The next job is the haptic glove for our VR training pilots. Trainees need to feel what they pick up, and right now they're grabbing thin air. I want a right-hand glove worked by compressed air that presses on every fingertip and on the palm when they touch something, and holds the closing fingers back when they grip it. It also has to tell our software how far the fingers and thumb are bent. We'll make about 20 a year, each fitted to its wearer. The first pilot users are waiting, so nothing with a long tooling lead.

Our first wearer's hand is 185 mm long and 84 across the palm. The middle joints measure 61 to 66 mm round on the three long fingers and 54 on the little one. They must still be able to close the hand against the glove, and get it on and off with the other hand. Keep what's worn under 260 g. Fingertips should get at least 0.8 N, and any effect should come and go within 0.1 s. Air stands on the bench, 2 m away, at up to 200 kPa. The electronics get 5 V from USB, at about 1.4 W. Our cameras follow infrared lights at the wrist, and should see at least four from anywhere round the arm. Whatever carries the lights can't be more than 140 mm across. If the power fails, the glove lets go. If someone trips on the tether, it comes free at 50 N or less.

Aim for $1,500 a glove in parts and labour. A small soft-goods workshop will build them, with one person at the sewing machine and no money for hard steel moulds.

The designer's answer:

The mass limit settles the layout first. A chamber for each fingertip, a few for the palm and some for the joints comes to eighteen. If each has a valve on the glove, even 5 g apiece adds 90 g. With everything else at about 230 g, that makes 320 g against a limit of 260. So the valves stay on the bench, and eighteen thin lines run to the hand. The price is a fat tether and a little delay.

**Holding back a closing finger**

The resistance has to act at the joints and never trap the hand. One long bladder along each digit would save five lines, but it can't resist the knuckle while leaving the middle joint free. I give each digit two bladders, one over each of its two driven joints, ten in all. Each is a row of hollow rubber fins on the palm side. Inflated, the fins swell against each other. Vented, they fold aside.

The fins are 4.6 mm thick on the fingers, at a pitch of 6 mm, so 1.4 mm lies between them on a straight row. Where the track curves at a radius of 30, the pitch at belly height shrinks to 6 × 25/30 = 5 mm, and 0.4 mm is left. Resistance therefore builds as the finger closes and is weakest on an open hand.

The sole under each row is coated cloth that bends but doesn't stretch, so the thrust becomes a moment. A fin's inner face is about 65 mm², which would give 13 N at 200 kPa if all of it pressed. The walls must first close the gap, so I estimate 4.5 N, and 7.5 N at the end of a joint's range. On an arm of 6.2 mm that is 0.028 and 0.046 N m. The middle finger's tip is 59 mm from its middle joint and 105 mm from its knuckle, so the wearer feels roughly 0.5 to 0.8 N from the one and 0.3 to 0.4 N from the other. It is a cue, and the hand always wins.

A row also needs something firm to press on. The far rows and the thumb's have solid rubber fins. The four knuckle rows press at the rear on printed nylon anchors in the palm, and in front on the next row's solid first fin.

**Pressing the skin**

Each fingertip has a shallow chamber closed by a 0.5 mm membrane. On the index, middle finger and thumb the chamber is a 10 × 7 mm slot of 59 mm². At 60 kPa that is 3.6 N over the whole area. Only the top of the bulge touches, so I expect 1 to 1.5 N. These three do the pinching, and get a pad that wraps the tip and is held by a clip and two screws. The ring and little fingers get a flat bonded pad, which saves a clip and two screws each. Three oval patches press on the palm: at the ball of the thumb, the heel and near the wrist.

**Cloth that fits one hand**

The digits are stretch mesh, heat-set on forms, with bands of power mesh where the finger bladders meet and where each digit's far bladder ends. A long finger's band is 61 mm round inside, so it stretches by 8% to pass a 66 mm joint. The little finger's is 52 mm for a joint of 54.

Eight stretch sensors lie on the backs of the fingers. The one over a long finger's middle joint is 34 mm long when free. Its span is about 36 mm on the straight finger and 64 mm at 100°, which is 88% strain, inside the 100% it is rated for. The middle finger's knuckle sensor works harder, from 37 mm free to about 71 mm at 90°, or 92%. That margin is thin, so it is to be proved on a sample before release. The thumb has two printed bend sensors under its soles. I measure the two driven joints of each digit and leave the fingers' end joints to be inferred. The thumb's end joint bends on its own, and nothing measures it yet.

A strap at the wrist and an elastic band round the heel of the hand keep the glove from creeping forward.

**Lights that can be seen from all round**

A plate of lights on the back of the hand is lost as soon as the palm faces a camera, so I use a ring round the wrist. It is 121 mm across, over a 101 mm bore that clears the cuff and the connector. Fourteen emitters sit on two identical boards of seven, one turned by 120°. No two gaps on a board are alike, so the cameras can tell the emitters apart. Any half-turn holds at least five, and any 140° at least four.

**The tether and what it pulls on**

The eighteen lines end in a small manifold, 46 × 11 × 9 mm, with steel pins at a pitch of 3.6 mm. I mill it from aluminium, because it needs airtight bores and M2 threads. The tether's rubber plug holds on the pins by friction alone. The air pushes it off with just over 5 N (ten pins at 200 kPa and eight at 60, each 2.14 mm²). Only a land 1 mm long grips each pin, so I estimate that the plug draws off at about 20 N, still well over the air's push. Lands twice as long would hold to about 40 N, and leave the USB plug only 10 N of the 50 N allowed. The rows of ten and eight pins are staggered, so a plug held upside down meets solid rubber.

The manifold sits in a saddle on the back of the cuff, which also carries the wrist board and the ring. If the cloth held it, every tug would drag the glove. It has a strap of its own round the forearm that doesn't stretch. The rear cuff is slit for 26 mm so that the hand can pass.

The lines on the glove are 1.6 mm and hang in slack loops at the wrist, since a fist on a bent wrist takes up a lot of length. The sensors' leads are pinched between saddle and lid, so no pull reaches their plug.

**How twenty a year get made**

Steel moulds are out, so the rigid plastics are sintered PA12 with 0.4 mm of play on the small pegs' holes, and the cloth is cut flat or heat-set. The soft chambers need airtight walls that go down to 0.8 mm, so they are chloroprene rubber pressed in small moulds. A bladder is moulded with an open bottom and stripped off its core. The neck stretches from 18 to 24 mm round to let the core out, and the sole then closes it. The ten bladders need only five shapes, because the three long fingers share one build and all four knuckles share one row.

The cloth is sewn first. Each row is closed and covered on the bench, then sewn on by the sole's margins, outside the bonded seal. Tip pads, patches, stretch sensors and straps follow. The saddle goes on, the lines are bonded into the manifold, the leads are plugged in and the lid closes over them. The ring is assembled separately and goes on next, and the tether is plugged in last. With the tether and USB unplugged, the ring comes off again with two screws and the emitters' plug, still closed.

**Check against the brief**

- Mass under 260 g: estimated at 230 g without the mesh cover described below, which leaves 30 g for it. To be weighed with the cover on.
- Lights' carrier under 140 mm: met, 121 mm.
- Fit: met at the finger joints, where the bands stretch by up to 8%. The whole glove is to be tried on the wearer's hand.
- Fitting later wearers: not shown. The moulded parts are drawn for the first hand, and which of them serve other sizes has to be worked out before the moulds are ordered.
- Four lights in view: the spacing puts four within 70° of any line of sight square to the arm. Their brightness at that slant, and views along the arm, are to be tested.
- Holding the closing fingers back: missed. It is only a cue, estimated at 0.3 to 0.8 N at the tip, to be tested.
- Fingertip press of 0.8 N: estimated at 1 to 1.5 N on the index, middle finger and thumb, to be tested. Not shown on the ring and little fingers: their chambers are larger, at 78 mm², but only stretch mesh backs them. If they fall short, they need the wrapped pad too.
- Press on the palm: three patches, whose force is to be tested.
- On and off within 0.1 s: estimated at 50 ms to fill and 70 ms to vent through 2 m, to be tested.
- 5 V, about 1.4 W: met on an estimate of 0.24 A for the emitters and 0.05 A for the logic, or 1.45 W.
- Lets go without power: met if the bench unit's exhaust valves are open and its supply valves shut without current, as I require.
- Comes free at 50 N or less: estimated at 20 N for the air plug alone. The USB plug adds its own grip, for which 30 N is left. Both are to be tested together, also with a slanting pull, which can wedge the air plug in its socket. The seal of the short lands at 200 kPa is to be tested too.
- Bend sensing: met for the two driven joints of each digit, if the middle finger's knuckle sensor passes its test on a sample. The fingers' end joints are inferred. Missed at the thumb's end joint, which needs a sensor and a lead of its own.
- Closing the hand, and getting in and out one-handed: to be tried. I expect the index fins to touch an open thumb's at about 82° of knuckle bend.
- No hard steel moulds: met if the rubber's moulds are milled from aluminium, which stands the heat of curing. The tooling lead is to be confirmed, as the rubber needs fifteen small moulds and the cloth its forms.
- $1,500: not costed. Parts and labour, with the hours at the one sewing machine, have to be added up before release. The shared bladders and finger pieces, the twin emitter boards and the simpler pads on two fingers serve it.

The main weakness is the resistance itself. It can suggest a soft ball but not a hard one, and nothing resists the thumb swinging across the palm. That falls short of holding the fingers back. Is a cue enough for your pilots, or shall I work out taller fins, which push harder but fill more of the palm? The model below doesn't have them.

The lines are bonded in, so a leaking one means bench work, and the loops at the wrist can snag. A light mesh cover must go over them, loose enough for a bent wrist, at the cost of a few grams. It is to be sewn to the back of the hand only and hooked to the saddle, so that the wrist strap beneath still loosens and the lines can be reached.

Until then the guard against snagging is missed. The cover's cut has still to be worked out: lines run in under it from the fingers and round both edges of the hand, and it must clear their loops and the ring at every bend of the wrist. It isn't in the model below, which I won't release without it.

design.py (build123d, millimetres) builds the pieces and their assembly, and ends with product, the parts list, where each made piece names the folder of its shop programs. Its other words: bodies: what moves as one, the first standing still; joins: how the copies of a body hold; joints: a tree, each at 0 in the pose drawn; cables: drawn only; order: each copy with the way it comes from, and how far; show: about six seconds of the product at work; stands: false if it is held, hung or bolted down; slings: cloth or cord fast to two bodies; bends: pressed aside as the other moves; yearly: how many are made in a year; spec: the ratings, loads, sizes and flows of such a product; drives: what moves each axis; tools: tool points with their payload. Part 1 of 3:

FILE: design.py
"""Pneumatic haptic glove for the right hand: a mesh glove with inflatable fin rows and pads, a cuff, and a tracking ring with the air connector in its saddle."""

import math
from collections import namedtuple
from functools import cache
from itertools import pairwise

from build123d import *


# ---------------------------------------------------------------- Sizes

WRIST_AT, RISE, TOWARD, HAND_ROLL = (24, 0, 78.8), 28, 10, -50
GLOVE = Pos(*WRIST_AT) * Rot(0, RISE, 0) * Rot(0, 0, 180 + TOWARD)
ROLLED = Rot(HAND_ROLL, 0, 0)
HAND = GLOVE * ROLLED

CLOTH = 1.0  # lined mesh at the wrist, elastic, binding and hook tape
NET = 0.5  # unlined stretch mesh, over the digits
LIGHT_NET = 0.4  # a lighter one, over the hand, the knuckles and the thumb's root
FILM = 0.5  # coated cloth, stretch sensors, seam tape and membranes
NEOPRENE = 2.0
SEAM = 0.4  # gap in a butted seam
RUBBER = 0.9  # wall of a pad's chamber
LINE, LEAD, CORE, TWIN = 1.6, 1.7, 0.6, 0.8  # air line, sheathed lead, one of its three cores, and one of a twin lead's two; JST SH contacts take cores of 0.4 to 0.8
PRINT_PLAY = 0.4  # on a diameter, in sintered nylon

# Skins are rows (x, y0, y1, z0, z1); their corners are shares of the half width and half height, above and below.
PALM_CORNERS = (0.72, 0.96, 0.72, 0.96)
DIGIT_CORNERS = (0.55, 0.58, 0.92, 0.97)
THUMB_CORNERS = (0.72, 0.75, 0.92, 0.97)
PAD_CORNERS = (0.68, 0.68, 0.92, 0.92)
WRIST = (-37, 37, -28, 24)
CUFF = (-33, 37, -28, 24)
CUFF_R = 25
CUFF_END, CUFF_SEAM, WRIST_BAND, PALM_START, PALM_END = -62, -32, 4, 14, 80  # cross seams at the joints
PALM_ROWS = ((-2, -34, 36, -29, 22), (WRIST_BAND, *WRIST), (14, -42, 39, -26, 27), (26, -43, 41, -22, 26), (38, -43, 42, -19, 22), (48, -42, 42, -17, 16), (56, -42, 42, -15.5, 12),
             (62, -41.5, 41.5, -14.5, 10), (68, -40.5, 40.5, -13.5, 8.5), (74, -39, 38.5, -12.5, 7.5), (80, -37, 36, -12, 5.5),
             (87, -36, 35, -12, 3.5), (94, -35, 33, -11.5, 1.5), (101, -35, 31, -10, 0))  # the last row is the web between the fingers
GORES = (-50, -23.25, -1.1, 20.7, 50)  # Y of the lengthwise seams that part the four knuckle sleeves
CUFF_ROWS = ((CUFF_SEAM, *CUFF), (-24, *CUFF), (-17, -33, 37, -28, 24), (-11, -34, 38.5, -28, 24), (-5, -36, 39, -28, 24), (0, *WRIST))
DEVIATION_AT, FLEXION_AT = (9, 0, -2), (-13, 2, -2)

# Fingers. The palm side of each is flat, FLAT above its centre line, and carries the fins.
FLAT = 8
FOLD = 3  # the cloth folds about a line this far under the fins' sole, which doesn't stretch
BEND_R = 30  # of the flat, at the middle joint and in the thumb's web
BAND = 3  # an anchor band reaches this far to each side of where two bladders meet
END_FROM, END_TO = -4, 5.5  # the end joint's sleeve, from its axis
KNUCKLE_SLOPE, KNUCKLE_R = 12, 20  # the back of a finger rises toward the knuckle
Build = namedtuple("Build", "width back joint end cap dome fins")  # joint, end: flexion as drawn; cap: rows (x, width, back)
LONG = Build(19, 11, 39, 19, ((0, 18.5, 8.5), (7.5, 17.5, 7), (15, 16, 5.5)), 6.5, "joint")  # 61 round inside, for a middle joint of 61 to 66
SHORT = Build(17, 8, 12, 15, ((0, 17, 7), (7.5, 16, 5.5), (15, 15, 4)), 6, "little")  # 52 round inside, for one of 54
STOUT = Build(22, 13, 0, 0, ((0, 22, 12), (8.5, 22, 11.5), (17, 21, 10)), 8.5, "thumb")
Finger = namedtuple("Finger", "knuckle spread lift roll first second build")
INDEX = Finger((88, -32, 2), -8, -13, 16, 42, 29, LONG)
MIDDLE = Finger((87, -11, 1), -5, -10, 23, 46, 32, LONG)
RING = Finger((86, 10, 2), -2, -13, 24, 44, 30, LONG)
LITTLE = Finger((84, 31, 2), -2, -4, 9, 38, 24, SHORT)
FINGERS = (INDEX, MIDDLE, RING, LITTLE)
RIDGE_END, RIDGE_FADE = -54, 18  # each finger's flat runs on into the palm

# The thumb, in GLOVE. Its rows (height, width, back) rise along Z; the web side is an arc of BEND_R.
WEB_AT, WEB_ARC, THUMB_LEAN = (73, -4, 52), -45, 48
PALM_TOP, THUMB_BAND_FROM, THUMB_BAND_TO, THUMB_TOP = 40, 56, 60, 74
THUMB_ROWS = ((PALM_TOP, 32, 16), (46, 32, 16), (52, 30, 18), (58, 27, 24), (64, 24, 32), (69, 22.5, 40), (THUMB_TOP, 22, 49))
BALL_ROWS = ((8, 20, 21, 42), (12, 24, 19, 46), (16, 27, 18, 50), (20, 30, 17, 54), (24, 31, 16, 59), (28, 32, 16, 65), (32, 32, 16, 73))  # the ball of the thumb: height, width, back, front
OPPOSITION_Z = 37
THUMB_BASE, THUMB_KNUCKLE, THUMB_END, THUMB_SLEEVE, THUMB_CAP = -4, 15, 37, 32.5, 42  # along the web

# Bladders: hollow fins between solid ones, on a flange with a feed groove. A sole closes it, and is sewn on by its margins, outside the seal; a slotted strip hides it.
FLANGE_W, FLANGE_TOP, SOLE_W, FOOT, HEM_R = 12.5, 2.1, 18, 1.1, 0.5
GROOVE_W, GROOVE_TOP, PORT_D, FIN_WALL, FIN_EDGE = 1.4, 1.2, 3.4, 0.8, 1.2  # in rubber of 50 Shore A
NECK_L, NECK_T, STOP_WAIST, SLOT_PLAY = 10.8, 3.4, 0.6, 0.2
FIN_ROWS = ((5, 13.6, 1), (7.6, 13.2, 0.88), (9.5, 10, 0.64), (10.3, 4.4, 0.25))  # height, length, share of the belly's thickness
THIN, FULL, FAT = 3.9, 4.6, 5.6
INLET_AT, INLET_Y, INLET_Z, INLET_L, LEAD_IN = 6, 7.3, 2.3, 5.4, 6  # the socket of a bladder's line lies beside the flange, where nothing swells
Row = namedtuple("Row", "angles start end fins belly stops side second")  # stops: the solid fins, as (place, belly); side: of the inlet; second: it is its digit's far row
ROWS = {
    "knuckle": Row((0, 0), -24, 0, (-21, -15, -9, -3), FULL, (), 1, False),
    "joint": Row((-LONG.joint / 2, LONG.joint / 2), -18, 18, (-9, -3, 3, 9), FULL, ((-15, FULL), (15, FAT)), -1, True),
    "little": Row((-SHORT.joint / 2, SHORT.joint / 2), -15, 15, (-6, 0, 6), FULL, ((-12, FULL), (12, FAT)), -1, True),
    "web": Row((WEB_ARC, THUMB_LEAN), -16, 6, (-7.4, -2.2, 3), THIN, ((-13, FULL),), -1, False),
    "thumb": Row((WEB_ARC, THUMB_LEAN), 6, THUMB_SLEEVE, (14, 19.2, 24.4), THIN, ((8.5, FULL), (29.7, FAT)), 1, True),
}

# A knuckle's row presses on a rigid anchor in the palm, which has the row's first fin and a dome where its two lines enter.
Anchor = namedtuple("Anchor", "start dome")
PALM_ANCHOR, INDEX_ANCHOR = Anchor(-52, -46), Anchor(-35, None)
ANCHOR_FIN, SOLE_START = -27, -34
DOME_L, DOME_W, DOME_ROWS = 9, 8, ((3, 1), (4.6, 0.97), (6.7, 0.75), (7.4, 0.3))  # height, share of its size
GUIDE_Y, GUIDE_Z, GUIDE_SPLAY, GUIDE_DIP = 2.3, 3.6, 12, 20
WAIST_AT, WAIST_L, WAIST_W = -38, 14, 5  # the lines pass beside it, under the strip

# Tip pads, from the cap's seam.
PAD_WALL, PAD_CROWN, PAD_START, PAD_SHORT, PAD_EDGE, PAD_SPOUT, PAD_SLANT = 1, (2, 3.5, 2.6), 0.2, 1.5, 0.5, 7, 52
STRAP_AT, STRAP_W, STRAP_SLANT, EAR_D, EAR_T, EAR_OUT = 4, 4, 20, 4.2, 1, 1.6
CLIP_W, CLIP_L, CLIP_H = 10, 7, 3.4
CHAMBER_AT, CHAMBER_L, CHAMBER_W, CHAMBER_H, MEMBRANE_LAP, PORT_SILL = 8.5, 10, 7, 2.2, 1.1, 0.4
BLUE_L, BLUE_W, BLUE_T, BLUE_R, BLUE_AT, BLUE_SLANT = 23, 14, 1.3, 4.5, 10.5, 30
MEANDER_RUNS, MEANDER_PITCH, MEANDER_REACH, RIB_W, RIB_H, CHANNEL_W = 5, 4.2, 3.3, 3, 2.7, 1.2

# Bend sensors and what holds them on the backs of the digits.
SENSOR_W, SENSOR_FROM, SENSOR_TO, SENSOR_STITCH = 5, -36, 16, -27
PRESTRETCH = 1.05  # of a stretch sensor on the straight finger
FITTING_W, FITTING_L, FITTING_H, FITTING_REACH, EYE_Y, EYE_Z, EYE_D = 10, 9, 5.5, 9, 2.9, 3.4, 2.2
MARKER_D, MARKER_H, PEG_D, PEG_H = 10, 2, 2, 1.4
FILM_SENSOR_L, FILM_SENSOR_W, FILM_SENSOR_T = 20, 7, 0.15  # under the soles of the thumb's two rows
OVAL_L, OVAL_W, OVAL_H, OVAL_EYE, OVAL_WAY = 14, 10, 3.5, (3, 0.9, 2.5), (-0.2, 0.9, 0.35)
THUMB_MARKER, THUMB_FORK = (24, 10), (6, 12.5, -3)  # on the thumb's far flank: a marker, and where the lead parts
POCKET_AT, POCKET_W, POCKET_SINK, POCKET_EYE, POCKET_PITCH = 0, 19, 5, 4.5, 3.2
POCKET_SIDE = ((-25, 1.2), (-10, 2.5), (-7, 8), (6, 8))  # toward the wrist, and height
POCKET_CROWN = ((-28, 1.5), (-19, 3), (-10, 7), (-1, 8), (8, 7))
BASE_D, BASE_H = 9, 2.5
HAND_MARKERS = ((48, -7, -17, 10), (48, 7, -17, 10), (38, 0, -19, 12))  # on the back of the hand, with its slope there
COLLAR_D, COLLAR_L = 3.8, 4
EYELET_AT, EYELET_D, EYELET_WIRE, EYELET_FOOT = (77.5, 18, -34.4), 4.5, 1, (5, 3)

# Palm patches: centre in GLOVE, the way they face, the way their length lies, length and width.
Patch = namedtuple("Patch", "at normal along length width on_thumb")
THUMB_PATCH = Patch((30, 6, 51), (-0.35, 0.9, 0.25), (0.6, 0, 0.8), 28, 17, True)
HEEL_PATCH = Patch((21.5, 18, 26), (0, 0.8, 0.6), (-1, 0, -0.25), 26, 13, False)
WRIST_PATCH = Patch((13, 30, 9), (0, 1, 0.2), (-0.2, 0, -1), 19, 12, False)
PATCH_RIM, PATCH_LAND, PATCH_LIFT, PATCH_SPOUT, PATCH_SLANT = 1, 2.2, 0.6, 4, 60
SPOUT_ROOT = 1.4  # the spout runs on into the cover, past the end of its bore

# The red band: a run of (straight, radius, angle) from its post round the heel of the hand, and its outline across and up.
RED_TURN, RED_LEAN, RED_START, RED_HEADING = 22, 24, (10, -34.5), 28
RED_RUN = ((5, 60, 24), (18, 45, 24), (2, 13, 95), (22, 12, 68))
RED_END = 6.5
RED_FRONT = ((6, 46), (-7, 40), (-17, 31), (-27, 19), (-38, 12), (-49, 9), (-72, 17))
RED_REAR = ((-72, -12), (-50, -16), (-34, -14), (-23, -15), (-8, -3), (1, 8), (8, 23))
POST_AT, POST_WAY, POST_D, POST_L = (35, 12, 33), (0.7, 0.75, -0.08), 10.5, 14.5
KNOB_D, KNOB_H = 11.5, 3.5

# Cuff trim and strap.
BINDING_W, TAPE_W, TAPE_Y = 6, 5, 0.5
STRAP_SECTION, STRAP_CORNER = (-36, 37, -28, 24.5), 18
STRAP_X, STRAP_WIDE, STRAP_TILT, HOOK_SHIFT, WEBBING = -20.5, 16, 11, -4, 1.5
EYE_X, EYE_L, EYE_W, EYE_BAR = -11, 11, 7, 1.4
STUD_X, STUD_D, STUD_H, STUD_FOOT = 3, 10, 6.5, 9
SLIT_W, SLIT_L = 1.5, 26  # in the rear cuff, on the thumb's side
BELT_X, BELT_W, BELT_LIFT, TAB_SEWN, TAB_HOOKED = -54.5, 15, 4.2, 12, 40  # the saddle's strap, inside the ring

# The tracking ring, turned about its X.
TRACKER = Pos(59, 18.5, 56.3) * Rot(0, 33, 0) * Rot(0, 0, 202) * ROLLED
BORE_R, SHELL, HALF_W, RIM_W, RIM_R, CROWN_R, CROWN_T, HEEL_R, SHELL_PLAY = 50.5, 1.5, 16, 3, 58.5, 60.7, 2.2, 57.5, 0.3
RING_SCREWS, RING_SCREW_X, RING_SCREW_TURN, BOSS_D = 5, 8, 110, 6
EMITTER_TURNS = (3, 32, 105, 146, 201, 236, 285)  # no two gaps are alike, so that a camera knows each emitter by its neighbours
Halo = namedtuple("Halo", "x turn window pipe pipe_l pipe_r")  # an emitter board, and the frosted light pipes in its row of windows
HALOS = (Halo(-0.5, 0, 2.8, 2.5, 3.5, 57), Halo(-9.5, 120, 1.8, 1.5, 2, 56.6))
HALO_X, HALO_T, HALO_IN, HALO_OUT, BEAM = HALOS[0].x, 1.0, 52.3, 56.4, 0.5
KEY_TURN, KEY_R, KEY_D = -85, (HALO_IN + HALO_OUT) / 2, 1.5  # the pin that sets the emitters under their windows
STACKERS, STACKER_TURN, STACKER_R, STACKER_PITCH, STACKER_HOLE = 3, 70, 54.2, 1.27, 0.65  # they carry and feed the rear board
RIB_TURN, LEAD_TURN = 28, 222
MOUNT_X, MOUNT_TURNS = -5.5, (-109, -62)
BUTTON_TURN, BUTTON_D, BUTTON_H = 74, 3.5, 2
HATCH_TURNS, SPLIT_TURN, SCORE = (-50, 9), 20, 0.6
TIE_TURN, TIE_W, TIE_L = 56, 11, 12

# Screws: 2.2 and 1.6 for plastics, and M2 in the manifold.
PILOT, CLEAR, HEAD_SEAT, TAPPING_L = 1.7, 2.4, 4.6, 6.5
SMALL_PILOT, SMALL_CLEAR, SMALL_L = 1.25, 1.8, 4.5
M2, M2_PITCH, HOLD_SCREW_L = 2, 0.4, 10

# The saddle on the back of the cuff, with the air connector and the wrist board; Z points away from the arm
SADDLE = HAND * Pos(-51, -3, CUFF[2]) * Rot(180, 0, 0)
FOAM, FOAM_L, FOAM_WRAP = 2, 26, (8, 17)  # the pad wraps this far round the cuff's two corners
SADDLE_L, SADDLE_W, SADDLE_FOOT, SADDLE_TOP, SADDLE_FACE, SOCKET_PLAY = 40, 50, -5, 21.5, 14, 0.3
SOCKET_W, SOCKET_H, SOCKET_CORNERS, SOCKET_Z = 46, 11, (1.5, 4.5), 13  # its unlike corners, below and above, key the manifold
MANIFOLD_T, BORE_D, WINDOW = 9, 1.7, (34.6, 8)
PORT_PITCH, PORT_Y = 3.6, 2
PORTS = [(k * PORT_PITCH / 2, -PORT_Y if k % 2 else PORT_Y) for k in range(-9, 10) if k]  # staggered rows of ten and eight: a plug held upside down meets every pin with solid rubber
HOLD_SCREWS, HOLD_GRIP = ((-20.5, 0), (20.5, 0)), 5
PIN_D, PIN_BORE, PIN_L = 1.65, 1.19, 9  # hypodermic tube of 16 gauge
PLUG_L, PLUG_GRIP_D, PLUG_GRIP_L, PLUG_LEAD_IN, PLUG_SOLID, BOOT_WALL = 32, 1.3, 1, 0.3, 14, 2  # in rubber of 60 Shore A
TETHER_LINE, TETHER_SEAT = 2, 5  # for polyurethane tube 2 x 1.2, which ends this far behind the plug's face
GRIP_RIBS, GRIP_PITCH, GRIP_RIB = 4, 3.5, 0.6
BOARD_X, BOARD_L, BOARD_W, BOARD_T, BOARD_R, BOARD_HOLE = -3, 30, 30, 1.0, 1.5, 1.8
BOARD_POST, BOARD_SCREWS, USB_Y, EMITTER_Y, PLUG_Z = 2.2, ((12, 12), (-12, -12)), -2.5, 10.5, 1.4
LID_H, LID_ROOM, USB_ROOM, LID_POST, LID_POST_D, LID_SCREWS = 12.5, 6.5, (14, 9), 4, 4.8, ((0, -19.5), (0, 19.5))
CLAMP_L, CLAMP_W, LEAD_PITCH, LEAD_PINCH, SCALLOP_D = 4, 20, 3, 0.1, 14

# ---------------------------------------------------------------- Skins and strips

LOW = (Align.CENTER, Align.CENTER, Align.MIN)
FAR = 300


def section(x, y0, y1, z0, z1, up_y, up_z, low_y, low_z):
    """The outline across X at x: four flats joined by elliptic corners."""
    turns = (((y1 - up_y, z1), (y1, z1), (y1, z1 - up_z)), ((y1, z0 + low_z), (y1, z0), (y1 - low_y, z0)),
             ((y0 + low_y, z0), (y0, z0), (y0, z0 + low_z)), ((y0, z1 - up_z), (y0, z1), (y0 + up_y, z1)))
    edges = []
    for before, turn in zip(turns[-1:] + turns, turns):
        edges.append(Edge.make_line((x, *before[2]), (x, *turn[0])))
        edges.append(Edge.make_bezier(*[(x, *p) for p in turn], weights=[1, math.sqrt(0.5), 1]))
    return Wire(edges)


@cache
def hull(rows, corners, inset=0.0, dome=0.0, past=0.0):
    """A smooth solid through rows, inset under their surface. dome closes the far end; open ends run on by past."""
    def beyond(end, inner, way):
        share = past / abs(end[0] - inner[0])
        return (end[0] + way * past, *(a + (a - b) * share for a, b in zip(end[1:], inner[1:])))

    if past:
        rows = (beyond(rows[0], rows[1], -1), *rows) + (() if dome else (beyond(rows[-1], rows[-2], 1),))
    laid = []
    for k, row in enumerate(rows):
        a, b = rows[max(k - 1, 0)], rows[min(k + 1, len(rows) - 1)]
        left, right, below, above = (inset * math.hypot(1, (b[i] - a[i]) / (b[0] - a[0])) for i in range(1, 5))
        x, y0, y1, z0, z1 = row
        radii = (share * size / 2 - less for share, size, less in zip(corners, (y1 - y0, z1 - z0) * 2, ((left + right) / 2, above, (left + right) / 2, below)))
        laid.append((x, y0 + left, y1 - right, z0 + below, z1 - above, *radii))
    if dome:
        x, y0, y1, z0, z1, *radii = laid[-1]
        y, z = (y0 + y1) / 2, (z0 + z1) / 2
        for angle in (22, 44, 64, 81):
            out, size = math.sin(math.radians(angle)), math.cos(math.radians(angle))
            laid.append((x + (dome - inset) * out, y + (y0 - y) * size, y + (y1 - y) * size, z + (z0 - z) * size, z + (z1 - z) * size, *(r * size for r in radii)))
    return Solid.make_loft([section(*row) for row in laid])


def slab(x0, x1, top=FAR):
    return Solid.make_box(x1 - x0, 2 * FAR, FAR + top, Plane((x0, -FAR, -FAR)))


# A strip lies on a track that runs along X and turns toward Z in its bends (from, to, radius); it is thick from z up, and `at` places the track.
Strip = namedtuple("Strip", "bends start end z thick at", defaults=[Location()])


def legs(bends, start, end):
    """The straights and arcs between two places of a track, as (from, to, radius or 0)."""
    marks = sorted({start, end, *(s for bend in bends for s in bend[:2] if min(start, end) < s < max(start, end))}, reverse=end < start)
    return [(a, b, next((r for s0, s1, r in bends if s0 < (a + b) / 2 < s1), 0)) for a, b in pairwise(marks)]


def station(bends, s):
    place = Location()
    for a, b, r in legs(bends, 0, s):
        place *= Pos(0, 0, r) * Rot(0, -math.degrees((b - a) / r), 0) * Pos(0, 0, -r) if r else Pos(b - a, 0, 0)
    return place


def track_edges(lie, z, y):
    point = lambda s: (lie.at * station(lie.bends, s) * Pos(0, y, z)).position
    return [Edge.make_three_point_arc(point(a), point((a + b) / 2), point(b)) if r else Edge.make_line(point(a), point(b)) for a, b, r in legs(lie.bends, lie.start, lie.end)]


def strip(lie, width):
    under, over = (track_edges(lie, z, -width / 2) for z in (lie.z, lie.z + lie.thick))
    ends = [Edge.make_line(under[0] @ 0, over[0] @ 0), Edge.make_line(under[-1] @ 1, over[-1] @ 1)]
    return Solid.extrude(Face(Wire(under + over + ends)), Plane(lie.at).y_dir * width)


def run(steps):
    """Bends and length of a track given as (straight, radius, angle)."""
    bends, s = [], 0
    for straight, radius, angle in steps:
        bends.append((s + straight, s + straight + radius * math.radians(angle), radius))
        s = bends[-1][1]
    return tuple(bends), s


def hoop(outline, radii, z, thick, x=0):
    """A strip round X that starts in the middle of the outline's top; its z points inward."""
    y0, y1, z0, z1 = outline
    a, b, c, d = radii
    top = (y1 - y0 - a - d) / 2
    bends, s = run(((top, a, 90), (z1 - z0 - a - b, b, 90), (y1 - y0 - b - c, c, 90), (z1 - z0 - c - d, d, 90)))
    return Strip(bends, SEAM / 2, s + top - SEAM / 2, z, thick, Plane((x, y1 - a - top, z1), x_dir=(0, 1, 0), z_dir=(0, 0, -1)).location)


def arc_of(angles):
    return ((BEND_R * math.radians(angles[0]), BEND_R * math.radians(angles[1]), BEND_R),) if angles[1] else ()


def across(place):
    """The plane square to a place's X."""
    return Plane(place * Plane.YZ.location)


def rod(place, d, length):
    """A cylinder along a place's Z."""
    return Solid.make_cylinder(d / 2, length, Plane(place))


def digit_row(x, width, z0, z1=FLAT):
    return (x, -width / 2, width / 2, z0, z1)


# ---------------------------------------------------------------- The skeleton


def knuckle_frame(finger):
    """In HAND, on the finger's centre line."""
    return Pos(*finger.knuckle) * Rot(0, 0, finger.spread) * Rot(0, -finger.lift, 0) * Rot(finger.roll, 0, 0)


def joint_track(build):
    return arc_of(ROWS[build.fins].angles)


def joint_frame(finger):
    """On the flat, in the middle of its arc over the middle joint."""
    half = math.radians(finger.build.joint / 2)
    return knuckle_frame(finger) * Pos(finger.first, 0, 0) * Rot(0, -finger.build.joint / 2, 0) * Pos(0, 0, (BEND_R + FLAT) / math.cos(half) - BEND_R)


def meeting_frame(finger):
    """On the flat, where the knuckle's bladder meets the middle joint's."""
    return joint_frame(finger) * station(joint_track(finger.build), ROWS[finger.build.fins].start)


def end_frame(finger):
    return knuckle_frame(finger) * Pos(finger.first, 0, 0) * Rot(0, -finger.build.joint, 0) * Pos(finger.second, 0, 0) * Rot(0, -finger.build.end, 0)


def cap_frame(finger):
    return end_frame(finger) * Pos(END_TO, 0, 0)


WEB = Plane(WEB_AT, x_dir=(0, 0, 1), z_dir=(1, 0, 0)).location
WEB_TRACK = arc_of(ROWS["web"].angles)
UPRIGHT = Plane((0, WEB_AT[1], 0), x_dir=(0, 0, 1), z_dir=(1, 0, 0)).location


def thumb_frame(s):
    """In GLOVE, on the thumb's centre line."""
    return WEB * station(WEB_TRACK, s) * Pos(0, 0, -FLAT)


# ---------------------------------------------------------------- The cloth glove


def ray(finger, inset):
    """A finger's root, in HAND, from deep in the palm to its first anchor band."""
    width, back = finger.build.width, FLAT + finger.build.back
    depth = lambda x: back + max(-BAND - x, 0) * math.tan(math.radians(KNUCKLE_SLOPE))
    rows = [digit_row(RIDGE_END - RIDGE_FADE, width - 9, -back, -6), digit_row(RIDGE_END - RIDGE_FADE / 2, width - 3, -back - 3, -1.5), digit_row(RIDGE_END, width, -back - 6, 0)]
    rows += [digit_row(x, width, -depth(x), 0) for x in (-45, -36, -27, -18, -9, 0, 9)]
    return meeting_frame(finger) * hull(tuple(rows), DIGIT_CORNERS, inset)


def thumb_row(height, width, back):
    return digit_row(height, width, back, WEB_AT[0] + BEND_R - math.sqrt(BEND_R**2 - (height - WEB_AT[2]) ** 2))


def thumb_skin(inset, past=3):
    return UPRIGHT * hull(tuple(thumb_row(*row) for row in THUMB_ROWS), THUMB_CORNERS, inset, past=past)


def ball_skin(inset):
    rows = [digit_row(*row) for row in BALL_ROWS] + [thumb_row(PALM_TOP + step, *THUMB_ROWS[0][1:]) for step in (-4, 0, 4)]
    return UPRIGHT * hull(tuple(rows), THUMB_CORNERS, inset)


def palm_skin(inset):
    *rows, (x, *web) = PALM_ROWS
    return ROLLED * hull((*rows, (x - inset, *web)), PALM_CORNERS, inset)


@cache
def hand_skin(inset):
    """The palm with the ball of the thumb and the fingers' roots, in GLOVE."""
    with BuildPart() as hand:
        add(palm_skin(inset))
        add(ball_skin(inset))
        for finger in FINGERS:
            add(ROLLED * ray(finger, inset))
    return hand.part


def cut_from(skin, keep, thick=LIGHT_NET):
    """A cloth piece: what lies between the skin and the form under it, inside keep."""
    with BuildPart() as cloth:
        add(skin(0))
        add(keep, mode=Mode.INTERSECT)
        add(skin(thick), mode=Mode.SUBTRACT)
    return cloth.part


def sleeve(rows, corners=DIGIT_CORNERS, dome=0.0, thick=NET):
    with BuildPart() as cloth:
        add(hull(rows, corners, 0, dome, 3))
        add(slab(rows[0][0], FAR if dome else rows[-1][0]), mode=Mode.INTERSECT)
        add(hull(rows, corners, thick, dome, 3), mode=Mode.SUBTRACT)
    return cloth.part


def make_hand_panel():
    return cut_from(hand_skin, slab(PALM_START, PALM_END, PALM_TOP))


def make_wrist_gusset():
    return cut_from(palm_skin, slab(WRIST_BAND, PALM_START), CLOTH)


def knuckle_seam(finger):
    return (meeting_frame(finger) * Pos(-BAND, 0, 0)).position.X


def knuckle_skin(inset):
    return ROLLED.inverse() * hand_skin(inset)


def make_knuckle_sleeve(finger):
    """Open to its neighbours as far as the web, so that the knuckles lie side by side; a tube from there on."""
    y0, y1 = GORES[FINGERS.index(finger):][:2]
    return cut_from(knuckle_skin, Solid.make_box(knuckle_seam(finger) - PALM_END, y1 - y0, FAR, Plane((PALM_END, y0, -FAR / 2))))


def joint_rows(build):
    row, half = ROWS[build.fins], math.radians(build.joint / 2)
    x0, x1 = (station(joint_track(build), s).position.X for s in (row.start + BAND, row.end - BAND - 1))

    def rise(x, r):
        on_arc = min(abs(x), r * math.sin(half))
        return BEND_R - math.sqrt(r * r - on_arc * on_arc) + (abs(x) - on_arc) * math.tan(half)

    places = [x0 + (x1 - x0) * k / 6 for k in range(7)]
    return tuple(digit_row(x, build.width, rise(x, BEND_R + FLAT + build.back), rise(x, BEND_R)) for x in places)


def make_joint_sleeve(build):
    return sleeve(joint_rows(build))


def end_rows(build):
    slant, (_, width, back) = math.radians(build.end), build.cap[0]
    lift = -END_FROM * math.tan(slant)
    first = digit_row(END_FROM, build.width, lift - build.back / math.cos(slant), lift + FLAT / math.cos(slant))
    return (first, digit_row((END_FROM + END_TO) / 2, build.width, -build.back, FLAT + lift / 3), digit_row(END_TO, width, -back))


def make_end_sleeve(build):
    return sleeve(end_rows(build))


def eased(rows, steps=6):
    """More rows, on the parabola through three evenly spaced ones."""
    shares = [k / steps for k in range(steps + 1)]
    return tuple(tuple(a * (1 - t) * (1 - 2 * t) + 4 * b * t * (1 - t) + c * t * (2 * t - 1) for a, b, c in zip(*rows)) for t in shares)


def cap_rows(build):
    return eased([digit_row(x, width, -back) for x, width, back in build.cap])


def cap_skin(build, inset=0.0):
    return hull(cap_rows(build), DIGIT_CORNERS, inset, build.dome, 3)


def make_cap(build):
    return sleeve(cap_rows(build), dome=build.dome)


def band_lie(build):
    up, low = (share * build.width / 2 for share in (THUMB_CORNERS if build is STOUT else DIGIT_CORNERS)[::2])
    return hoop((-build.width / 2, build.width / 2, -FLAT - build.back, 0), (up, low, low, up), 0, NET)


def anchor_band(build, start, end):
    """A wedge of power mesh round a finger, between the planes of two sleeves' ends."""
    with BuildPart() as band:
        add(strip(band_lie(build), 80))
        split(bisect_by=start, keep=Keep.TOP)
        split(bisect_by=end, keep=Keep.BOTTOM)
    return band.part


def make_first_band(finger):
    own = meeting_frame(finger).inverse()
    return anchor_band(finger.build, across(own * Pos(knuckle_seam(finger), 0, 0)), across(own * joint_frame(finger) * Pos(joint_rows(finger.build)[0][0], 0, 0)))


def second_frame(finger):
    return joint_frame(finger) * station(joint_track(finger.build), SENSOR_TO)


def make_second_band(finger):
    own = second_frame(finger).inverse()
    return anchor_band(finger.build, across(own * joint_frame(finger) * Pos(joint_rows(finger.build)[-1][0], 0, 0)), across(own * end_frame(finger) * Pos(END_FROM, 0, 0)))


def thumb_piece(low, high):
    return cut_from(thumb_skin, UPRIGHT * slab(low, high))


def make_thumb_gusset():
    return thumb_piece(PALM_TOP, THUMB_BAND_FROM)


def make_thumb_root_band():
    return thumb_piece(THUMB_BAND_FROM, THUMB_BAND_TO)


def make_thumb_knuckle_sleeve():
    return thumb_piece(THUMB_BAND_TO, THUMB_TOP)


THUMB_BAND = WEB * station(WEB_TRACK, THUMB_SLEEVE)


def make_thumb_band():
    """A steep wedge, whose edges are square to the cloth."""
    lie, wedge = band_lie(STOUT), slab(-FAR, 0) - THUMB_BAND.inverse() * slab(-FAR, FAR, THUMB_TOP)
    middle = Shell([Face.extrude(edge, Plane(lie.at).y_dir * 80) & wedge for edge in track_edges(lie, NET / 2, -40)])
    with BuildPart() as band:
        add([Solid.thicken(middle, side * NET / 2) for side in (-1, 1)])
    return band.part


THUMB_END_CORNERS = tuple((a + b) / 2 for a, b in zip(THUMB_CORNERS, DIGIT_CORNERS))


def thumb_end_rows():
    _, width, back = STOUT.cap[0]
    length = THUMB_CAP - THUMB_SLEEVE
    return (digit_row(0, STOUT.width, -STOUT.back), digit_row(length / 2, STOUT.width + 1, 0.5 - STOUT.back), digit_row(length, width, -back))


def make_thumb_end_sleeve():
    return sleeve(thumb_end_rows(), THUMB_END_CORNERS)


# ---------------------------------------------------------------- Fin rows


def row_origin(row):
    """A row's pieces have their origin on the track, in the row's middle."""
    return station(arc_of(row.angles), (row.start + row.end) / 2)


def on_row(row, s):
    return row_origin(row).inverse() * station(arc_of(row.angles), s)


def row_lie(row, z, thick):
    return Strip(arc_of(row.angles), row.start, row.end, z, thick, row_origin(row).inverse())


def pouch(levels, inset=0.0):
    """A straight neck under a loft of ellipses (height, size along the row, size across it); with an inset, the room inside it."""
    belly, top = levels[1][0], levels[-1][0]
    if inset:
        levels = [(z - inset * max(0, (z - belly) / (top - belly)), t - 2 * inset, w - 2 * FIN_EDGE) for z, t, w in levels[:-1]]
    rings = [Wire([Edge.make_ellipse(w / 2, t / 2, Plane((0, 0, z), x_dir=(0, 1, 0)))]) for z, t, w in levels]
    neck = Solid.extrude(Face(rings[0]), (0, 0, (0 if inset else FLANGE_TOP - FILM) - levels[0][0]))
    return neck + Solid.make_loft(rings)


@cache
def fin(belly, neck=NECK_T, inset=0.0):
    return pouch([(FLANGE_TOP + 2 * FILM, neck, NECK_L)] + [(z, belly * share, length) for z, length, share in FIN_ROWS], inset)


def stop_fin(belly):
    return fin(belly, belly - STOP_WAIST)


def inlet(row):
    """The floor of the line's socket, with Z pointing out of it."""
    return on_row(row, row.start + INLET_AT - INLET_L / 2) * Pos(INLET_L / 2, row.side * INLET_Y, INLET_Z) * Rot(0, -90, 0)


def sole_lie(row):
    """A knuckle's sole runs on under its anchor; a far row's ends at the bladder's foot."""
    return row_lie(row, 0, FILM)._replace(start=row.start if row.stops else SOLE_START, end=row.end - FOOT * row.second)


def make_bladder(row):
    feed = row.start + INLET_AT
    with BuildPart() as bladder:
        add(strip(row_lie(row, 0, FLANGE_TOP), FLANGE_W))
        add([on_row(row, s) * fin(row.belly) for s in row.fins] + [on_row(row, s) * stop_fin(belly) for s, belly in row.stops])
        with BuildSketch(Plane(inlet(row)).offset(INLET_L)):
            with Locations((-INLET_Z / 2, 0)):
                SlotCenterToCenter(INLET_Z, PORT_D)
        extrude(amount=-INLET_L - PORT_D / 2)
        add(strip(sole_lie(row)._replace(start=row.start - 1, z=-PORT_D, thick=PORT_D + FILM), 2 * FLANGE_W), mode=Mode.SUBTRACT)  # seat of the sole
        add(strip(row_lie(row, 0, GROOVE_TOP)._replace(start=min(feed - GROOVE_W / 2, row.fins[0]), end=row.fins[-1]), GROOVE_W), mode=Mode.SUBTRACT)
        add([on_row(row, s) * fin(row.belly, inset=FIN_WALL) for s in row.fins], mode=Mode.SUBTRACT)
        with Locations(on_row(row, feed) * Pos(0, row.side * INLET_Y / 2, 0)):
            Box(GROOVE_W - 0.2, INLET_Y, GROOVE_TOP - 0.1, align=LOW, mode=Mode.SUBTRACT)
        add(rod(on_row(row, feed) * Pos(0, row.side * INLET_Y, 0), GROOVE_W, INLET_Z), mode=Mode.SUBTRACT)
        add(rod(inlet(row), LINE, INLET_L), mode=Mode.SUBTRACT)
    return bladder.part


def make_sole(row):  # woven and coated: it bends, but doesn't stretch; stitching draws its margins down on the finger
    with BuildPart() as sole:
        add(strip(sole_lie(row), SOLE_W))
    return sole.part


def guide(side):
    """In the anchor's dome, on the bore of one line, with Z pointing toward the wrist."""
    return on_row(ROWS["knuckle"], PALM_ANCHOR.dome) * Pos(0, side * GUIDE_Y, GUIDE_Z) * Rot(0, 0, side * GUIDE_SPLAY) * Rot(0, GUIDE_DIP - 90, 0)


def make_anchor(anchor):
    row = ROWS["knuckle"]
    with BuildPart() as piece:
        add(strip(row_lie(row, 0, FLANGE_TOP)._replace(start=anchor.start, end=row.start), FLANGE_W))
        fillet(piece.edges().filter_by(Axis.Z).group_by(Axis.X)[0], 3)
        if anchor.dome:
            with BuildSketch(Plane(on_row(row, WAIST_AT))):
                with Locations((0, (FLANGE_W + WAIST_W) / 2), (0, -(FLANGE_W + WAIST_W) / 2)):
                    RectangleRounded(WAIST_L, FLANGE_W, 2)
            extrude(amount=FLANGE_TOP, mode=Mode.SUBTRACT)
            add(on_row(row, anchor.dome) * pouch([(z, DOME_L * share, DOME_W * share) for z, share in DOME_ROWS]))
            add([rod(guide(side) * Pos(0, 0, -DOME_L / 2 - 1), LINE + PRINT_PLAY, DOME_L + 2) for side in (-1, 1)], mode=Mode.SUBTRACT)
        add(on_row(row, ANCHOR_FIN) * stop_fin(FAT))
        add(strip(sole_lie(row), SOLE_W), mode=Mode.SUBTRACT)
    return piece.part


def cover_lie(row, anchor=None):
    """On the flange and the anchor; a digit's strip is turned down to the glove at its far end, and the thumb's at its near end too."""
    track, hem, drop = arc_of(row.angles), HEM_R * math.pi / 2, FLANGE_TOP - HEM_R
    lifted = lambda s: sum((b - a) * (1 - FLANGE_TOP / r if r else 1) for a, b, r in legs(track, 0, s))
    bends, start, end = tuple((lifted(a), lifted(b), r - FLANGE_TOP) for a, b, r in track), lifted((anchor or row).start), lifted(row.end)
    if row.second:
        bends, end = (*bends, (end, end + hem, -HEM_R)), end + hem + drop
    elif not anchor:
        bends, start = ((start - hem, start, -HEM_R), (start, *bends[0][1:])), start - hem - drop
    return Strip(bends, start, end, 0, FILM, row_origin(row).inverse() * Pos(0, 0, FLANGE_TOP))


def make_cover(row, anchor=None):
    """Its margins hide the lines, and are notched where one rises to its inlet."""
    slots = [(s, NECK_T, NECK_L) for s in row.fins] + [(s, belly - STOP_WAIST, NECK_L) for s, belly in row.stops]
    if anchor:
        slots += [(ANCHOR_FIN, FAT - STOP_WAIST, NECK_L)] + [(anchor.dome, DOME_L, DOME_W)] * bool(anchor.dome)
    notches = [(row.side, row.start - LEAD_IN, row.start + INLET_AT + PORT_D / 2 + SEAM)] + [(-row.side, row.end - LEAD_IN, row.end + 1)] * (not row.second)
    with BuildPart() as cover:
        add(strip(cover_lie(row, anchor), SOLE_W))
        for s, along, wide in slots:
            with BuildSketch(Plane(on_row(row, s))):
                Ellipse((along + SLOT_PLAY) / 2, (wide + SLOT_PLAY) / 2)
            extrude(amount=2 * FLANGE_TOP, mode=Mode.SUBTRACT)
        for side, start, end in notches:
            add(Pos(0, side * (NECK_L / 2 - SEAM + PORT_D), 0) * strip(row_lie(row, -1, 3 * FLANGE_TOP)._replace(start=start, end=end), 2 * PORT_D), mode=Mode.SUBTRACT)
    return cover.part


def tube(d, bore, length):
    with BuildPart() as piece:
        Cylinder(d / 2, length, align=LOW)
        Cylinder(bore / 2, length, align=LOW, mode=Mode.SUBTRACT)
    return piece.part


# ---------------------------------------------------------------- Tip pads and palm patches


def ear_z(build):
    (_, _, root), (x, _, back) = build.cap[:2]
    return (root - back) * STRAP_AT / x - root - EAR_OUT


PAD_PORT = Pos(CHAMBER_AT + 1, 0, FLAT + FILM + PORT_SILL + LINE / 2)


def pad_port(build):
    """A finger's line enters aslant by the tip, clear of the next finger's pad; the thumb's enters from the side."""
    return PAD_PORT * Rot(0, 0, 90 if build is STOUT else -PAD_SLANT) * Rot(0, 90, 0)


def make_tip_pad(build):
    rows = eased([digit_row(x, width + 2 * PAD_WALL, -back - PAD_WALL, FLAT + crown) for (x, width, back), crown in zip(build.cap, PAD_CROWN)])
    length = build.cap[-1][0] + build.dome - PAD_SHORT - PAD_START
    with BuildPart() as pad:
        with BuildSketch(Plane.XZ):
            with Locations((PAD_START + length / 2, FLAT)):
                Ellipse(length / 2, FLAT - PAD_EDGE)
            with Locations(Pos(STRAP_AT, ear_z(build)) * Rot(0, 0, -STRAP_SLANT)):
                Rectangle(STRAP_W, 18, align=(Align.CENTER, Align.MIN))
        extrude(amount=20, both=True)
        add(hull(rows, PAD_CORNERS, 0, build.dome + 2 * PAD_WALL, 3), mode=Mode.INTERSECT)
        with BuildSketch(Plane.XZ):
            with Locations((STRAP_AT, ear_z(build) + EAR_OUT)):
                SlotCenterToCenter(2 * EAR_OUT, EAR_D, rotation=90)
        extrude(amount=CLIP_W / 2 + EAR_T, both=True)
        with Locations((STRAP_AT, 0, ear_z(build))):
            Box(2 * EAR_D, CLIP_W, 3 * EAR_D, mode=Mode.SUBTRACT)
            Cylinder(SMALL_CLEAR / 2, CLIP_W + 2 * EAR_T, rotation=(90, 0, 0), mode=Mode.SUBTRACT)
        add(rod(pad_port(build) * Pos(0, 0, CHAMBER_W / 2 - 0.5), PORT_D, PAD_SPOUT - CHAMBER_W / 2 + 0.5))
        add(cap_skin(build), mode=Mode.SUBTRACT)
        for lap, height in ((MEMBRANE_LAP, FILM), (0, CHAMBER_H)):
            with BuildSketch(Plane((CHAMBER_AT, 0, FLAT - 1))):
                SlotOverall(CHAMBER_L + 2 * lap, CHAMBER_W + 2 * lap)
            extrude(amount=1 + height, mode=Mode.SUBTRACT)
        add(rod(pad_port(build), LINE, build.width), mode=Mode.SUBTRACT)
    return pad.part


def make_tip_membrane():
    with BuildPart() as membrane:
        with BuildSketch():
            SlotOverall(CHAMBER_L + 2 * MEMBRANE_LAP, CHAMBER_W + 2 * MEMBRANE_LAP)
        extrude(amount=FILM)
    return membrane.part


def make_nail_clip(build):
    with BuildPart() as clip:
        with Locations((STRAP_AT, 0, ear_z(build) + EAR_OUT - CLIP_H)):
            Box(CLIP_L, CLIP_W, CLIP_H + 2, align=LOW)
        fillet(clip.edges().filter_by(Axis.Y).group_by(Axis.Z)[0], 2)
        add(cap_skin(build), mode=Mode.SUBTRACT)
        with Locations((STRAP_AT, 0, ear_z(build))):
            Cylinder(SMALL_PILOT / 2, CLIP_W, rotation=(90, 0, 0), mode=Mode.SUBTRACT)
    return clip.part


def meander(width):
    """The blue pad's channel, winding to and fro across the finger."""
    with BuildSketch() as plan:
        for k in range(MEANDER_RUNS):
            x, way = (k - (MEANDER_RUNS - 1) / 2) * MEANDER_PITCH, (-1) ** k
            with Locations((x, 0)):
                Rectangle(width, 2 * MEANDER_REACH)
            if k < MEANDER_RUNS - 1:
                turn = Pos(x + MEANDER_PITCH / 2, way * MEANDER_REACH) * Rot(0, 0, 90 - 90 * way)
                outer, inner = (MEANDER_PITCH + width) / 2, (MEANDER_PITCH - width) / 2
                arcs = [Edge.make_circle(r, start_angle=0, end_angle=180) for r in (outer, inner)]
                add(turn * Face(Wire(arcs + [Edge.make_line((side * inner, 0), (side * outer, 0)) for side in (-1, 1)])))
        reach = (MEANDER_RUNS - 1) / 2 * MEANDER_PITCH
        with Locations((-reach, -MEANDER_REACH), (reach, MEANDER_REACH)):
            Circle(width / 2)
    return plan.sketch


BLUE_PORT = Pos(-(MEANDER_RUNS - 1) / 2 * MEANDER_PITCH, 1 - MEANDER_REACH, RUBBER + LINE / 2) * Rot(0, 0, BLUE_SLANT) * Rot(90, 0, 0)
BLUE_PORT_L = BLUE_W / 2 - MEANDER_REACH + 1
BLUE_CHAMBER_L = 3 * MEANDER_PITCH


def make_blue_pad():
    with BuildPart() as pad:
        with BuildSketch():
            RectangleRounded(BLUE_L, BLUE_W, BLUE_R)
        extrude(amount=BLUE_T)
        extrude(meander(RIB_W), amount=RIB_H, dir=(0, 0, 1))
        add(rod(BLUE_PORT, PORT_D - 0.1, BLUE_PORT_L))
        extrude(meander(CHANNEL_W), amount=RIB_H - RUBBER, dir=(0, 0, 1), mode=Mode.SUBTRACT)
        with BuildSketch():  # the chamber over the membrane
            SlotOverall(BLUE_CHAMBER_L, CHAMBER_W)
        extrude(amount=BLUE_T - RUBBER, mode=Mode.SUBTRACT)
        add(rod(BLUE_PORT * Pos(0, 0, 0.5), LINE, BLUE_PORT_L), mode=Mode.SUBTRACT)
    return pad.part


def make_blue_membrane():
    with BuildPart() as membrane:
        with BuildSketch():
            RectangleRounded(BLUE_L, BLUE_W, BLUE_R)
        extrude(amount=FILM)
    return membrane.part


def patch_frame(patch):
    normal, along = Vector(patch.normal).normalized(), Vector(patch.along)
    return Plane(patch.at, x_dir=along - normal * along.dot(normal), z_dir=normal).location


def patch_skin(patch, out):
    """The cloth's surface under a patch, moved out."""
    return patch_frame(patch).inverse() * (thumb_skin(-out, 8) if patch.on_thumb else palm_skin(-out))


def patch_layer(patch, short, low, high):
    with BuildPart() as layer:
        with BuildSketch():
            Ellipse(patch.length / 2 - short, patch.width / 2 - short)
        extrude(amount=10, both=True)
        add(patch_skin(patch, high), mode=Mode.INTERSECT)
        add(patch_skin(patch, low), mode=Mode.SUBTRACT)
    return layer.part


def make_patch_membrane(patch):
    return patch_layer(patch, PATCH_RIM, 0, RUBBER)


def crown(skin, x, y):
    """The top of a skin over a place of the patch, as point and normal."""
    return max(skin.find_intersection_points(Axis((x, y, FAR / 10), (0, 0, -1))), key=lambda hit: hit[0].Z)


@cache
def patch_port(patch):
    """A spout that rises aslant from the chamber, near one end."""
    point, normal = crown(patch_skin(patch, RUBBER + PATCH_LIFT), PATCH_SPOUT + 1 - patch.length / 2, 0)
    return Plane(point, x_dir=Vector(0, 1, 0).cross(normal), z_dir=normal).location * Rot(0, -PATCH_SLANT, 0)


def make_patch(patch):
    with BuildPart() as cover:
        add(patch_layer(patch, 0, 0, 2 * RUBBER + PATCH_LIFT))
        add(rod(patch_port(patch) * Pos(0, 0, -SPOUT_ROOT), PORT_D, SPOUT_ROOT + PATCH_SPOUT))
        add(patch_layer(patch, PATCH_RIM, -1, RUBBER), mode=Mode.SUBTRACT)
        add(patch_layer(patch, PATCH_LAND, -1, RUBBER + PATCH_LIFT), mode=Mode.SUBTRACT)  # its chamber
        add(rod(patch_port(patch) * Pos(0, 0, -0.5), LINE, 2 * PATCH_SPOUT), mode=Mode.SUBTRACT)
    return cover.part


# ---------------------------------------------------------------- Sensors and fittings


def back_frame(frame, build):
    """From a frame on the flat to the back of the digit, with Z pointing out."""
    return frame * Pos(0, 0, -FLAT - build.back) * Rot(180, 0, 0)


KNUCKLE_ARC = KNUCKLE_R * math.radians(KNUCKLE_SLOPE)
KNUCKLE_TRACK = ((-BAND - KNUCKLE_ARC / 2, -BAND + KNUCKLE_ARC / 2, KNUCKLE_R),)
KNUCKLE_SENSOR = Strip(KNUCKLE_TRACK, SENSOR_FROM, BAND, 0, FILM)


def joint_sensor_lie(build):
    return Strip(joint_track(build), ROWS[build.fins].start + BAND + SEAM, SENSOR_TO + BAND, -FLAT - build.back - FILM, FILM)


def make_sensor(lie, width=SENSOR_W):
    with BuildPart() as sensor:
        add(strip(lie, width))
    return sensor.part


def free_length(lie, flexion):
    """A stretch sensor is shorter than its span on the straight finger, so that it never goes slack."""
    span = sum((b - a) * (1 - (lie.z + lie.thick / 2) / r if r else 1) for a, b, r in legs(lie.bends, lie.start, lie.end))
    return round((span + math.radians(flexion) * (lie.z + lie.thick / 2 + FOLD)) / PRESTRETCH)


FILM_SENSOR = Strip(WEB_TRACK, -FILM_SENSOR_L / 2, FILM_SENSOR_L / 2, -FILM_SENSOR_T / 2, FILM_SENSOR_T)
FILM_SENSORS = [GLOVE * WEB * station(WEB_TRACK, ROWS["web"].end + side * (FILM_SENSOR_L + SEAM) / 2) for side in (-1, 1)]


def make_fitting(reach=0):
    """Holds the sensors' ends on an anchor band, guides the tip's line and the lead, and carries a marker; one with a reach stands out over the knuckle."""
    rise, x0, x1 = (reach + FITTING_L / 2 - 2 * BAND) * math.tan(math.radians(KNUCKLE_SLOPE)) * bool(reach), -FITTING_L / 2 - reach, FITTING_L / 2
    with BuildPart() as fitting:
        with BuildSketch(Plane.XY.offset(-1)):
            with Locations((-reach / 2, 0)):
                RectangleRounded(FITTING_L + reach, FITTING_W, 3)
        extrude(amount=FITTING_H + 1)
        fillet(fitting.faces().sort_by(Axis.Z)[-1].edges(), 1)
        add(Pos(0, 0, -LONG.back - FLAT) * hull(tuple(digit_row(x, LONG.width, 0, FLAT + LONG.back) for x in (x0 - 1, x1 + 1)), DIGIT_CORNERS[2:] + DIGIT_CORNERS[:2]), mode=Mode.SUBTRACT)
        with Locations((0, 0, -2)):
            Box(4 * FITTING_L, SENSOR_W + SEAM, 2 + FILM, align=LOW, mode=Mode.SUBTRACT)
        if reach:
            with BuildSketch(Plane.XZ):
                Polygon((x0 - 1, -2), (-FITTING_L / 2, -2), (-FITTING_L / 2, FILM + 0.1), (x0 - 1, FILM + 0.4 + rise), align=None)
            extrude(amount=FITTING_W, both=True, mode=Mode.SUBTRACT)
            with Locations((FITTING_L / 2 - 1, 0, 0)):  # room for the return's crimp
                Box(FITTING_L, 2 * CORE, FILM + CORE + PRINT_PLAY / 2, align=LOW, mode=Mode.SUBTRACT)
        with Locations((0, EYE_Y, EYE_Z), (0, -EYE_Y, EYE_Z)):
            Cylinder(EYE_D / 2, 4 * FITTING_L, rotation=(0, 90, 0), mode=Mode.SUBTRACT)
        with Locations((-reach, 0, FITTING_H)):
            Hole((PEG_D + PRINT_PLAY) / 2, PEG_H + 0.3)
    return fitting.part


def button(d, height):
    with BuildPart() as piece:
        Cylinder(d / 2, height, align=LOW)
        fillet(piece.faces().sort_by(Axis.Z)[-1].edges(), 0.6 * height)
        with Locations((0, 0, -PEG_H)):
            Cylinder(PEG_D / 2, PEG_H, align=LOW)
    return piece.part


def make_marker():
    return button(MARKER_D, MARKER_H)


POCKET = back_frame(THUMB_BAND, STOUT) * Pos(POCKET_AT - THUMB_SLEEVE, 0, 0) * Rot(0, 0, 180)

def make_thumb_pocket():
    """A block on the back of the thumb that guides its line and its lead."""
    with BuildPart() as pocket:
        with BuildSketch(Plane.XZ) as side:
            Polygon((POCKET_SIDE[0][0], -POCKET_SINK), (POCKET_SIDE[-1][0], -POCKET_SINK), *POCKET_SIDE[::-1], align=None)
            fillet(side.vertices().group_by(Axis.Y)[-1], 4)
        extrude(amount=POCKET_W / 2, both=True)
        add(hull(tuple(digit_row(x, POCKET_W - 1, -2 * POCKET_SINK, height + 0.3) for x, height in POCKET_CROWN), PAD_CORNERS), mode=Mode.INTERSECT)
        add(POCKET.inverse() * THUMB_BAND * hull(tuple(digit_row(x, STOUT.width, -FLAT - STOUT.back, 0) for x in (-60, 10)), THUMB_CORNERS), mode=Mode.SUBTRACT)
        add(POCKET.inverse() * thumb_skin(0, 0), mode=Mode.SUBTRACT)
        with Locations(*[(0, y, POCKET_EYE) for y in (-POCKET_PITCH, 0)]):
            Cylinder(EYE_D / 2, FAR, rotation=(0, 90, 0), mode=Mode.SUBTRACT)
    return pocket.solids().sort_by(SortBy.VOLUME)[-1]


OVAL, OVAL_PORT = back_frame(THUMB_BAND, STOUT), Plane(OVAL_EYE, z_dir=OVAL_WAY).location


def make_thumb_fitting():
    """An oval block on the thumb's band, through which the lead turns off to the sensors."""
    with BuildPart() as fitting:
        with BuildSketch(Plane.XY.offset(-2)):
            Ellipse(OVAL_L / 2, OVAL_W / 2)
        extrude(amount=OVAL_H + 2)
        fillet(fitting.faces().sort_by(Axis.Z)[-1].edges(), 2)
        add(OVAL.inverse() * THUMB_BAND * hull(tuple(digit_row(x, STOUT.width, -FLAT - STOUT.back, 0) for x in (-OVAL_L, OVAL_L)), THUMB_CORNERS), mode=Mode.SUBTRACT)
        add(rod(OVAL_PORT * Pos(0, 0, -OVAL_W), EYE_D, OVAL_W), mode=Mode.SUBTRACT)
        add(rod(OVAL_PORT, COLLAR_D + PRINT_PLAY / 2, OVAL_W), mode=Mode.SUBTRACT)
    return fitting.part


def make_eyelet():
    with BuildPart() as eyelet:
        with BuildSketch():
            SlotOverall(*EYELET_FOOT)
        extrude(amount=FILM)
        with Locations((0, 0, EYELET_D / 2 + FILM / 5)):
            Torus((EYELET_D - EYELET_WIRE) / 2, EYELET_WIRE / 2, rotation=(90, 0, 0))
    return eyelet.part


def make_marker_base():
    with BuildPart() as base:
        Cylinder(BASE_D / 2, BASE_H, align=LOW)
        with Locations((0, 0, BASE_H)):
            Hole((PEG_D + PRINT_PLAY) / 2, PEG_H + 0.3)
    return base.part


def make_collar():
    return tube(COLLAR_D, LINE + PRINT_PLAY, COLLAR_L)


# ---------------------------------------------------------------- Red band, cuff and strap

RED = Pos(*WRIST_AT) * Rot(0, -RED_TURN, 0)
RED_BENDS, RED_LENGTH = run(RED_RUN)
RED_LIE = Strip(RED_BENDS, 0, RED_LENGTH + RED_END, 0, CLOTH, Rot(-RED_LEAN, 0, 0) * Pos(*RED_START, 0) * Rot(0, 0, RED_HEADING) * Plane((0, 0, 0), x_dir=(-1, 0, 0), z_dir=(0, 1, 0)).location)
POST = Plane(POST_AT, z_dir=POST_WAY).location


@cache
def make_red_band():  # its far end is sewn to the back of the hand
    with BuildPart() as band:
        with BuildSketch(Plane.XZ):
            with BuildLine():
                Spline(*RED_FRONT)
                Line(RED_FRONT[-1], RED_REAR[0])
                Spline(*RED_REAR)
                Line(RED_REAR[-1], RED_FRONT[0])
            make_face()
        extrude(amount=FAR / 3, both=True)
        add(strip(RED_LIE, 160), mode=Mode.INTERSECT)
    return band.part


def make_band_post():
    own = POST.inverse()
    with BuildPart() as post:
        with Locations((0, 0, -POST_L / 2)):
            Cylinder(POST_D / 2, 1.5 * POST_L, align=LOW)
        with Locations((0, 0, POST_L)):
            Hole((PEG_D + PRINT_PLAY) / 2, PEG_H + 0.3)
        add(own * ball_skin(0), mode=Mode.SUBTRACT)
        add(own * palm_skin(0), mode=Mode.SUBTRACT)
        add(own * GLOVE.inverse() * RED * make_red_band(), mode=Mode.SUBTRACT)
    return post.part


def make_band_knob():
    return button(KNOB_D, KNOB_H)


def cuff_hoop(outline, z, thick, x, corner=CUFF_R):
    return hoop(outline, (CUFF_R, CUFF_R, CUFF_R, corner), z, thick, x)


WRIST_BAND_LIE = cuff_hoop(WRIST, 0, NEOPRENE, WRIST_BAND / 2)
CUFF_LIE = cuff_hoop(CUFF, 0, NEOPRENE, (CUFF_END + CUFF_SEAM) / 2)
BINDING_LIE = cuff_hoop(WRIST, -CLOTH, CLOTH, BINDING_W / 2)._replace(start=WRIST_BAND_LIE.bends[0][0] + 5, end=WRIST_BAND_LIE.bends[0][1] + 1.5)
STRAP_HOOP = cuff_hoop(STRAP_SECTION, -CLOTH - WEBBING, WEBBING, STRAP_X, STRAP_CORNER)
GIRTH, BUCKLE_AT = STRAP_HOOP.end + SEAM / 2, sum(STRAP_HOOP.bends[-1][:2]) / 2 - 1.5
STRAP_END = BUCKLE_AT + EYE_W / 2 + 1

# Strap and hook tape are tacked to each other and to the cuff under the buckle only, so that the cuff stretches all round over the hand.
# The strap goes round the back of the wrist; its free end presses on the rest of the tape, and peels off to let the hand out.
STRAP_LIE = STRAP_HOOP._replace(bends=(tuple(s - GIRTH for s in STRAP_HOOP.bends[-1][:2]) + (STRAP_CORNER,), *STRAP_HOOP.bends), start=STRAP_END + SEAM - GIRTH, end=STRAP_END)
HOOK_LIE = STRAP_LIE._replace(start=STRAP_LIE.start - EYE_W - 4, end=STRAP_HOOP.bends[1][1] - FOAM_WRAP[0] - 2, z=-CLOTH, thick=CLOTH)


# The saddle's strap doesn't stretch. It runs through the saddle and round the rear cuff, and a tab of hook tape closes it over the cuff's slit.
BELT_HOOP = cuff_hoop((*CUFF[:2], CUFF[2] - BELT_LIFT, CUFF[3] + FILM), -WEBBING, WEBBING, BELT_X)
BELT_GIRTH, BELT_GAP = BELT_HOOP.end + SEAM / 2, (BELT_HOOP.bends[2][1] + BELT_HOOP.bends[3][0]) / 2
BELT_LIE = BELT_HOOP._replace(bends=(tuple(s - BELT_GIRTH for s in BELT_HOOP.bends[-1][:2]) + (CUFF_R,), *BELT_HOOP.bends), start=BELT_GAP + SEAM / 2 - BELT_GIRTH, end=BELT_GAP - SEAM / 2)
TAB_LIE = BELT_HOOP._replace(start=BELT_GAP - TAB_SEWN, end=BELT_GAP + TAB_HOOKED, z=-WEBBING - CLOTH, thick=CLOTH)


def plain_strip(lie, width):
    with BuildPart() as piece:
        add(strip(lie, width))
    return piece.part


def make_wrist_band():
    return plain_strip(WRIST_BAND_LIE, WRIST_BAND)


def make_binding():
    return plain_strip(BINDING_LIE, BINDING_W)


def make_cuff_front():
    return sleeve(CUFF_ROWS, PALM_CORNERS, thick=NEOPRENE)


def make_cuff_rear():
    with BuildPart() as cuff:
        add(strip(CUFF_LIE, CUFF_SEAM - CUFF_END))
        with BuildSketch(Plane((CUFF_END, CUFF[0], (CUFF[2] + CUFF[3]) / 2), x_dir=(1, 0, 0), z_dir=(0, 1, 0))):
            SlotOverall(2 * SLIT_L, SLIT_W)
        extrude(amount=NEOPRENE, mode=Mode.SUBTRACT)
    return cuff.part


def make_saddle_strap():
    return plain_strip(BELT_LIE, BELT_W)


def make_strap_tab():
    return plain_strip(TAB_LIE, BELT_W)


def tape_lie(start, end):
    return Strip((), start, end, 0, FILM)


FRONT_TAPE, REAR_TAPE = tape_lie(CUFF_SEAM - 2, 2), tape_lie(CUFF_END, CUFF_SEAM - 2)


def make_tape(lie):
    return plain_strip(lie, TAPE_W)
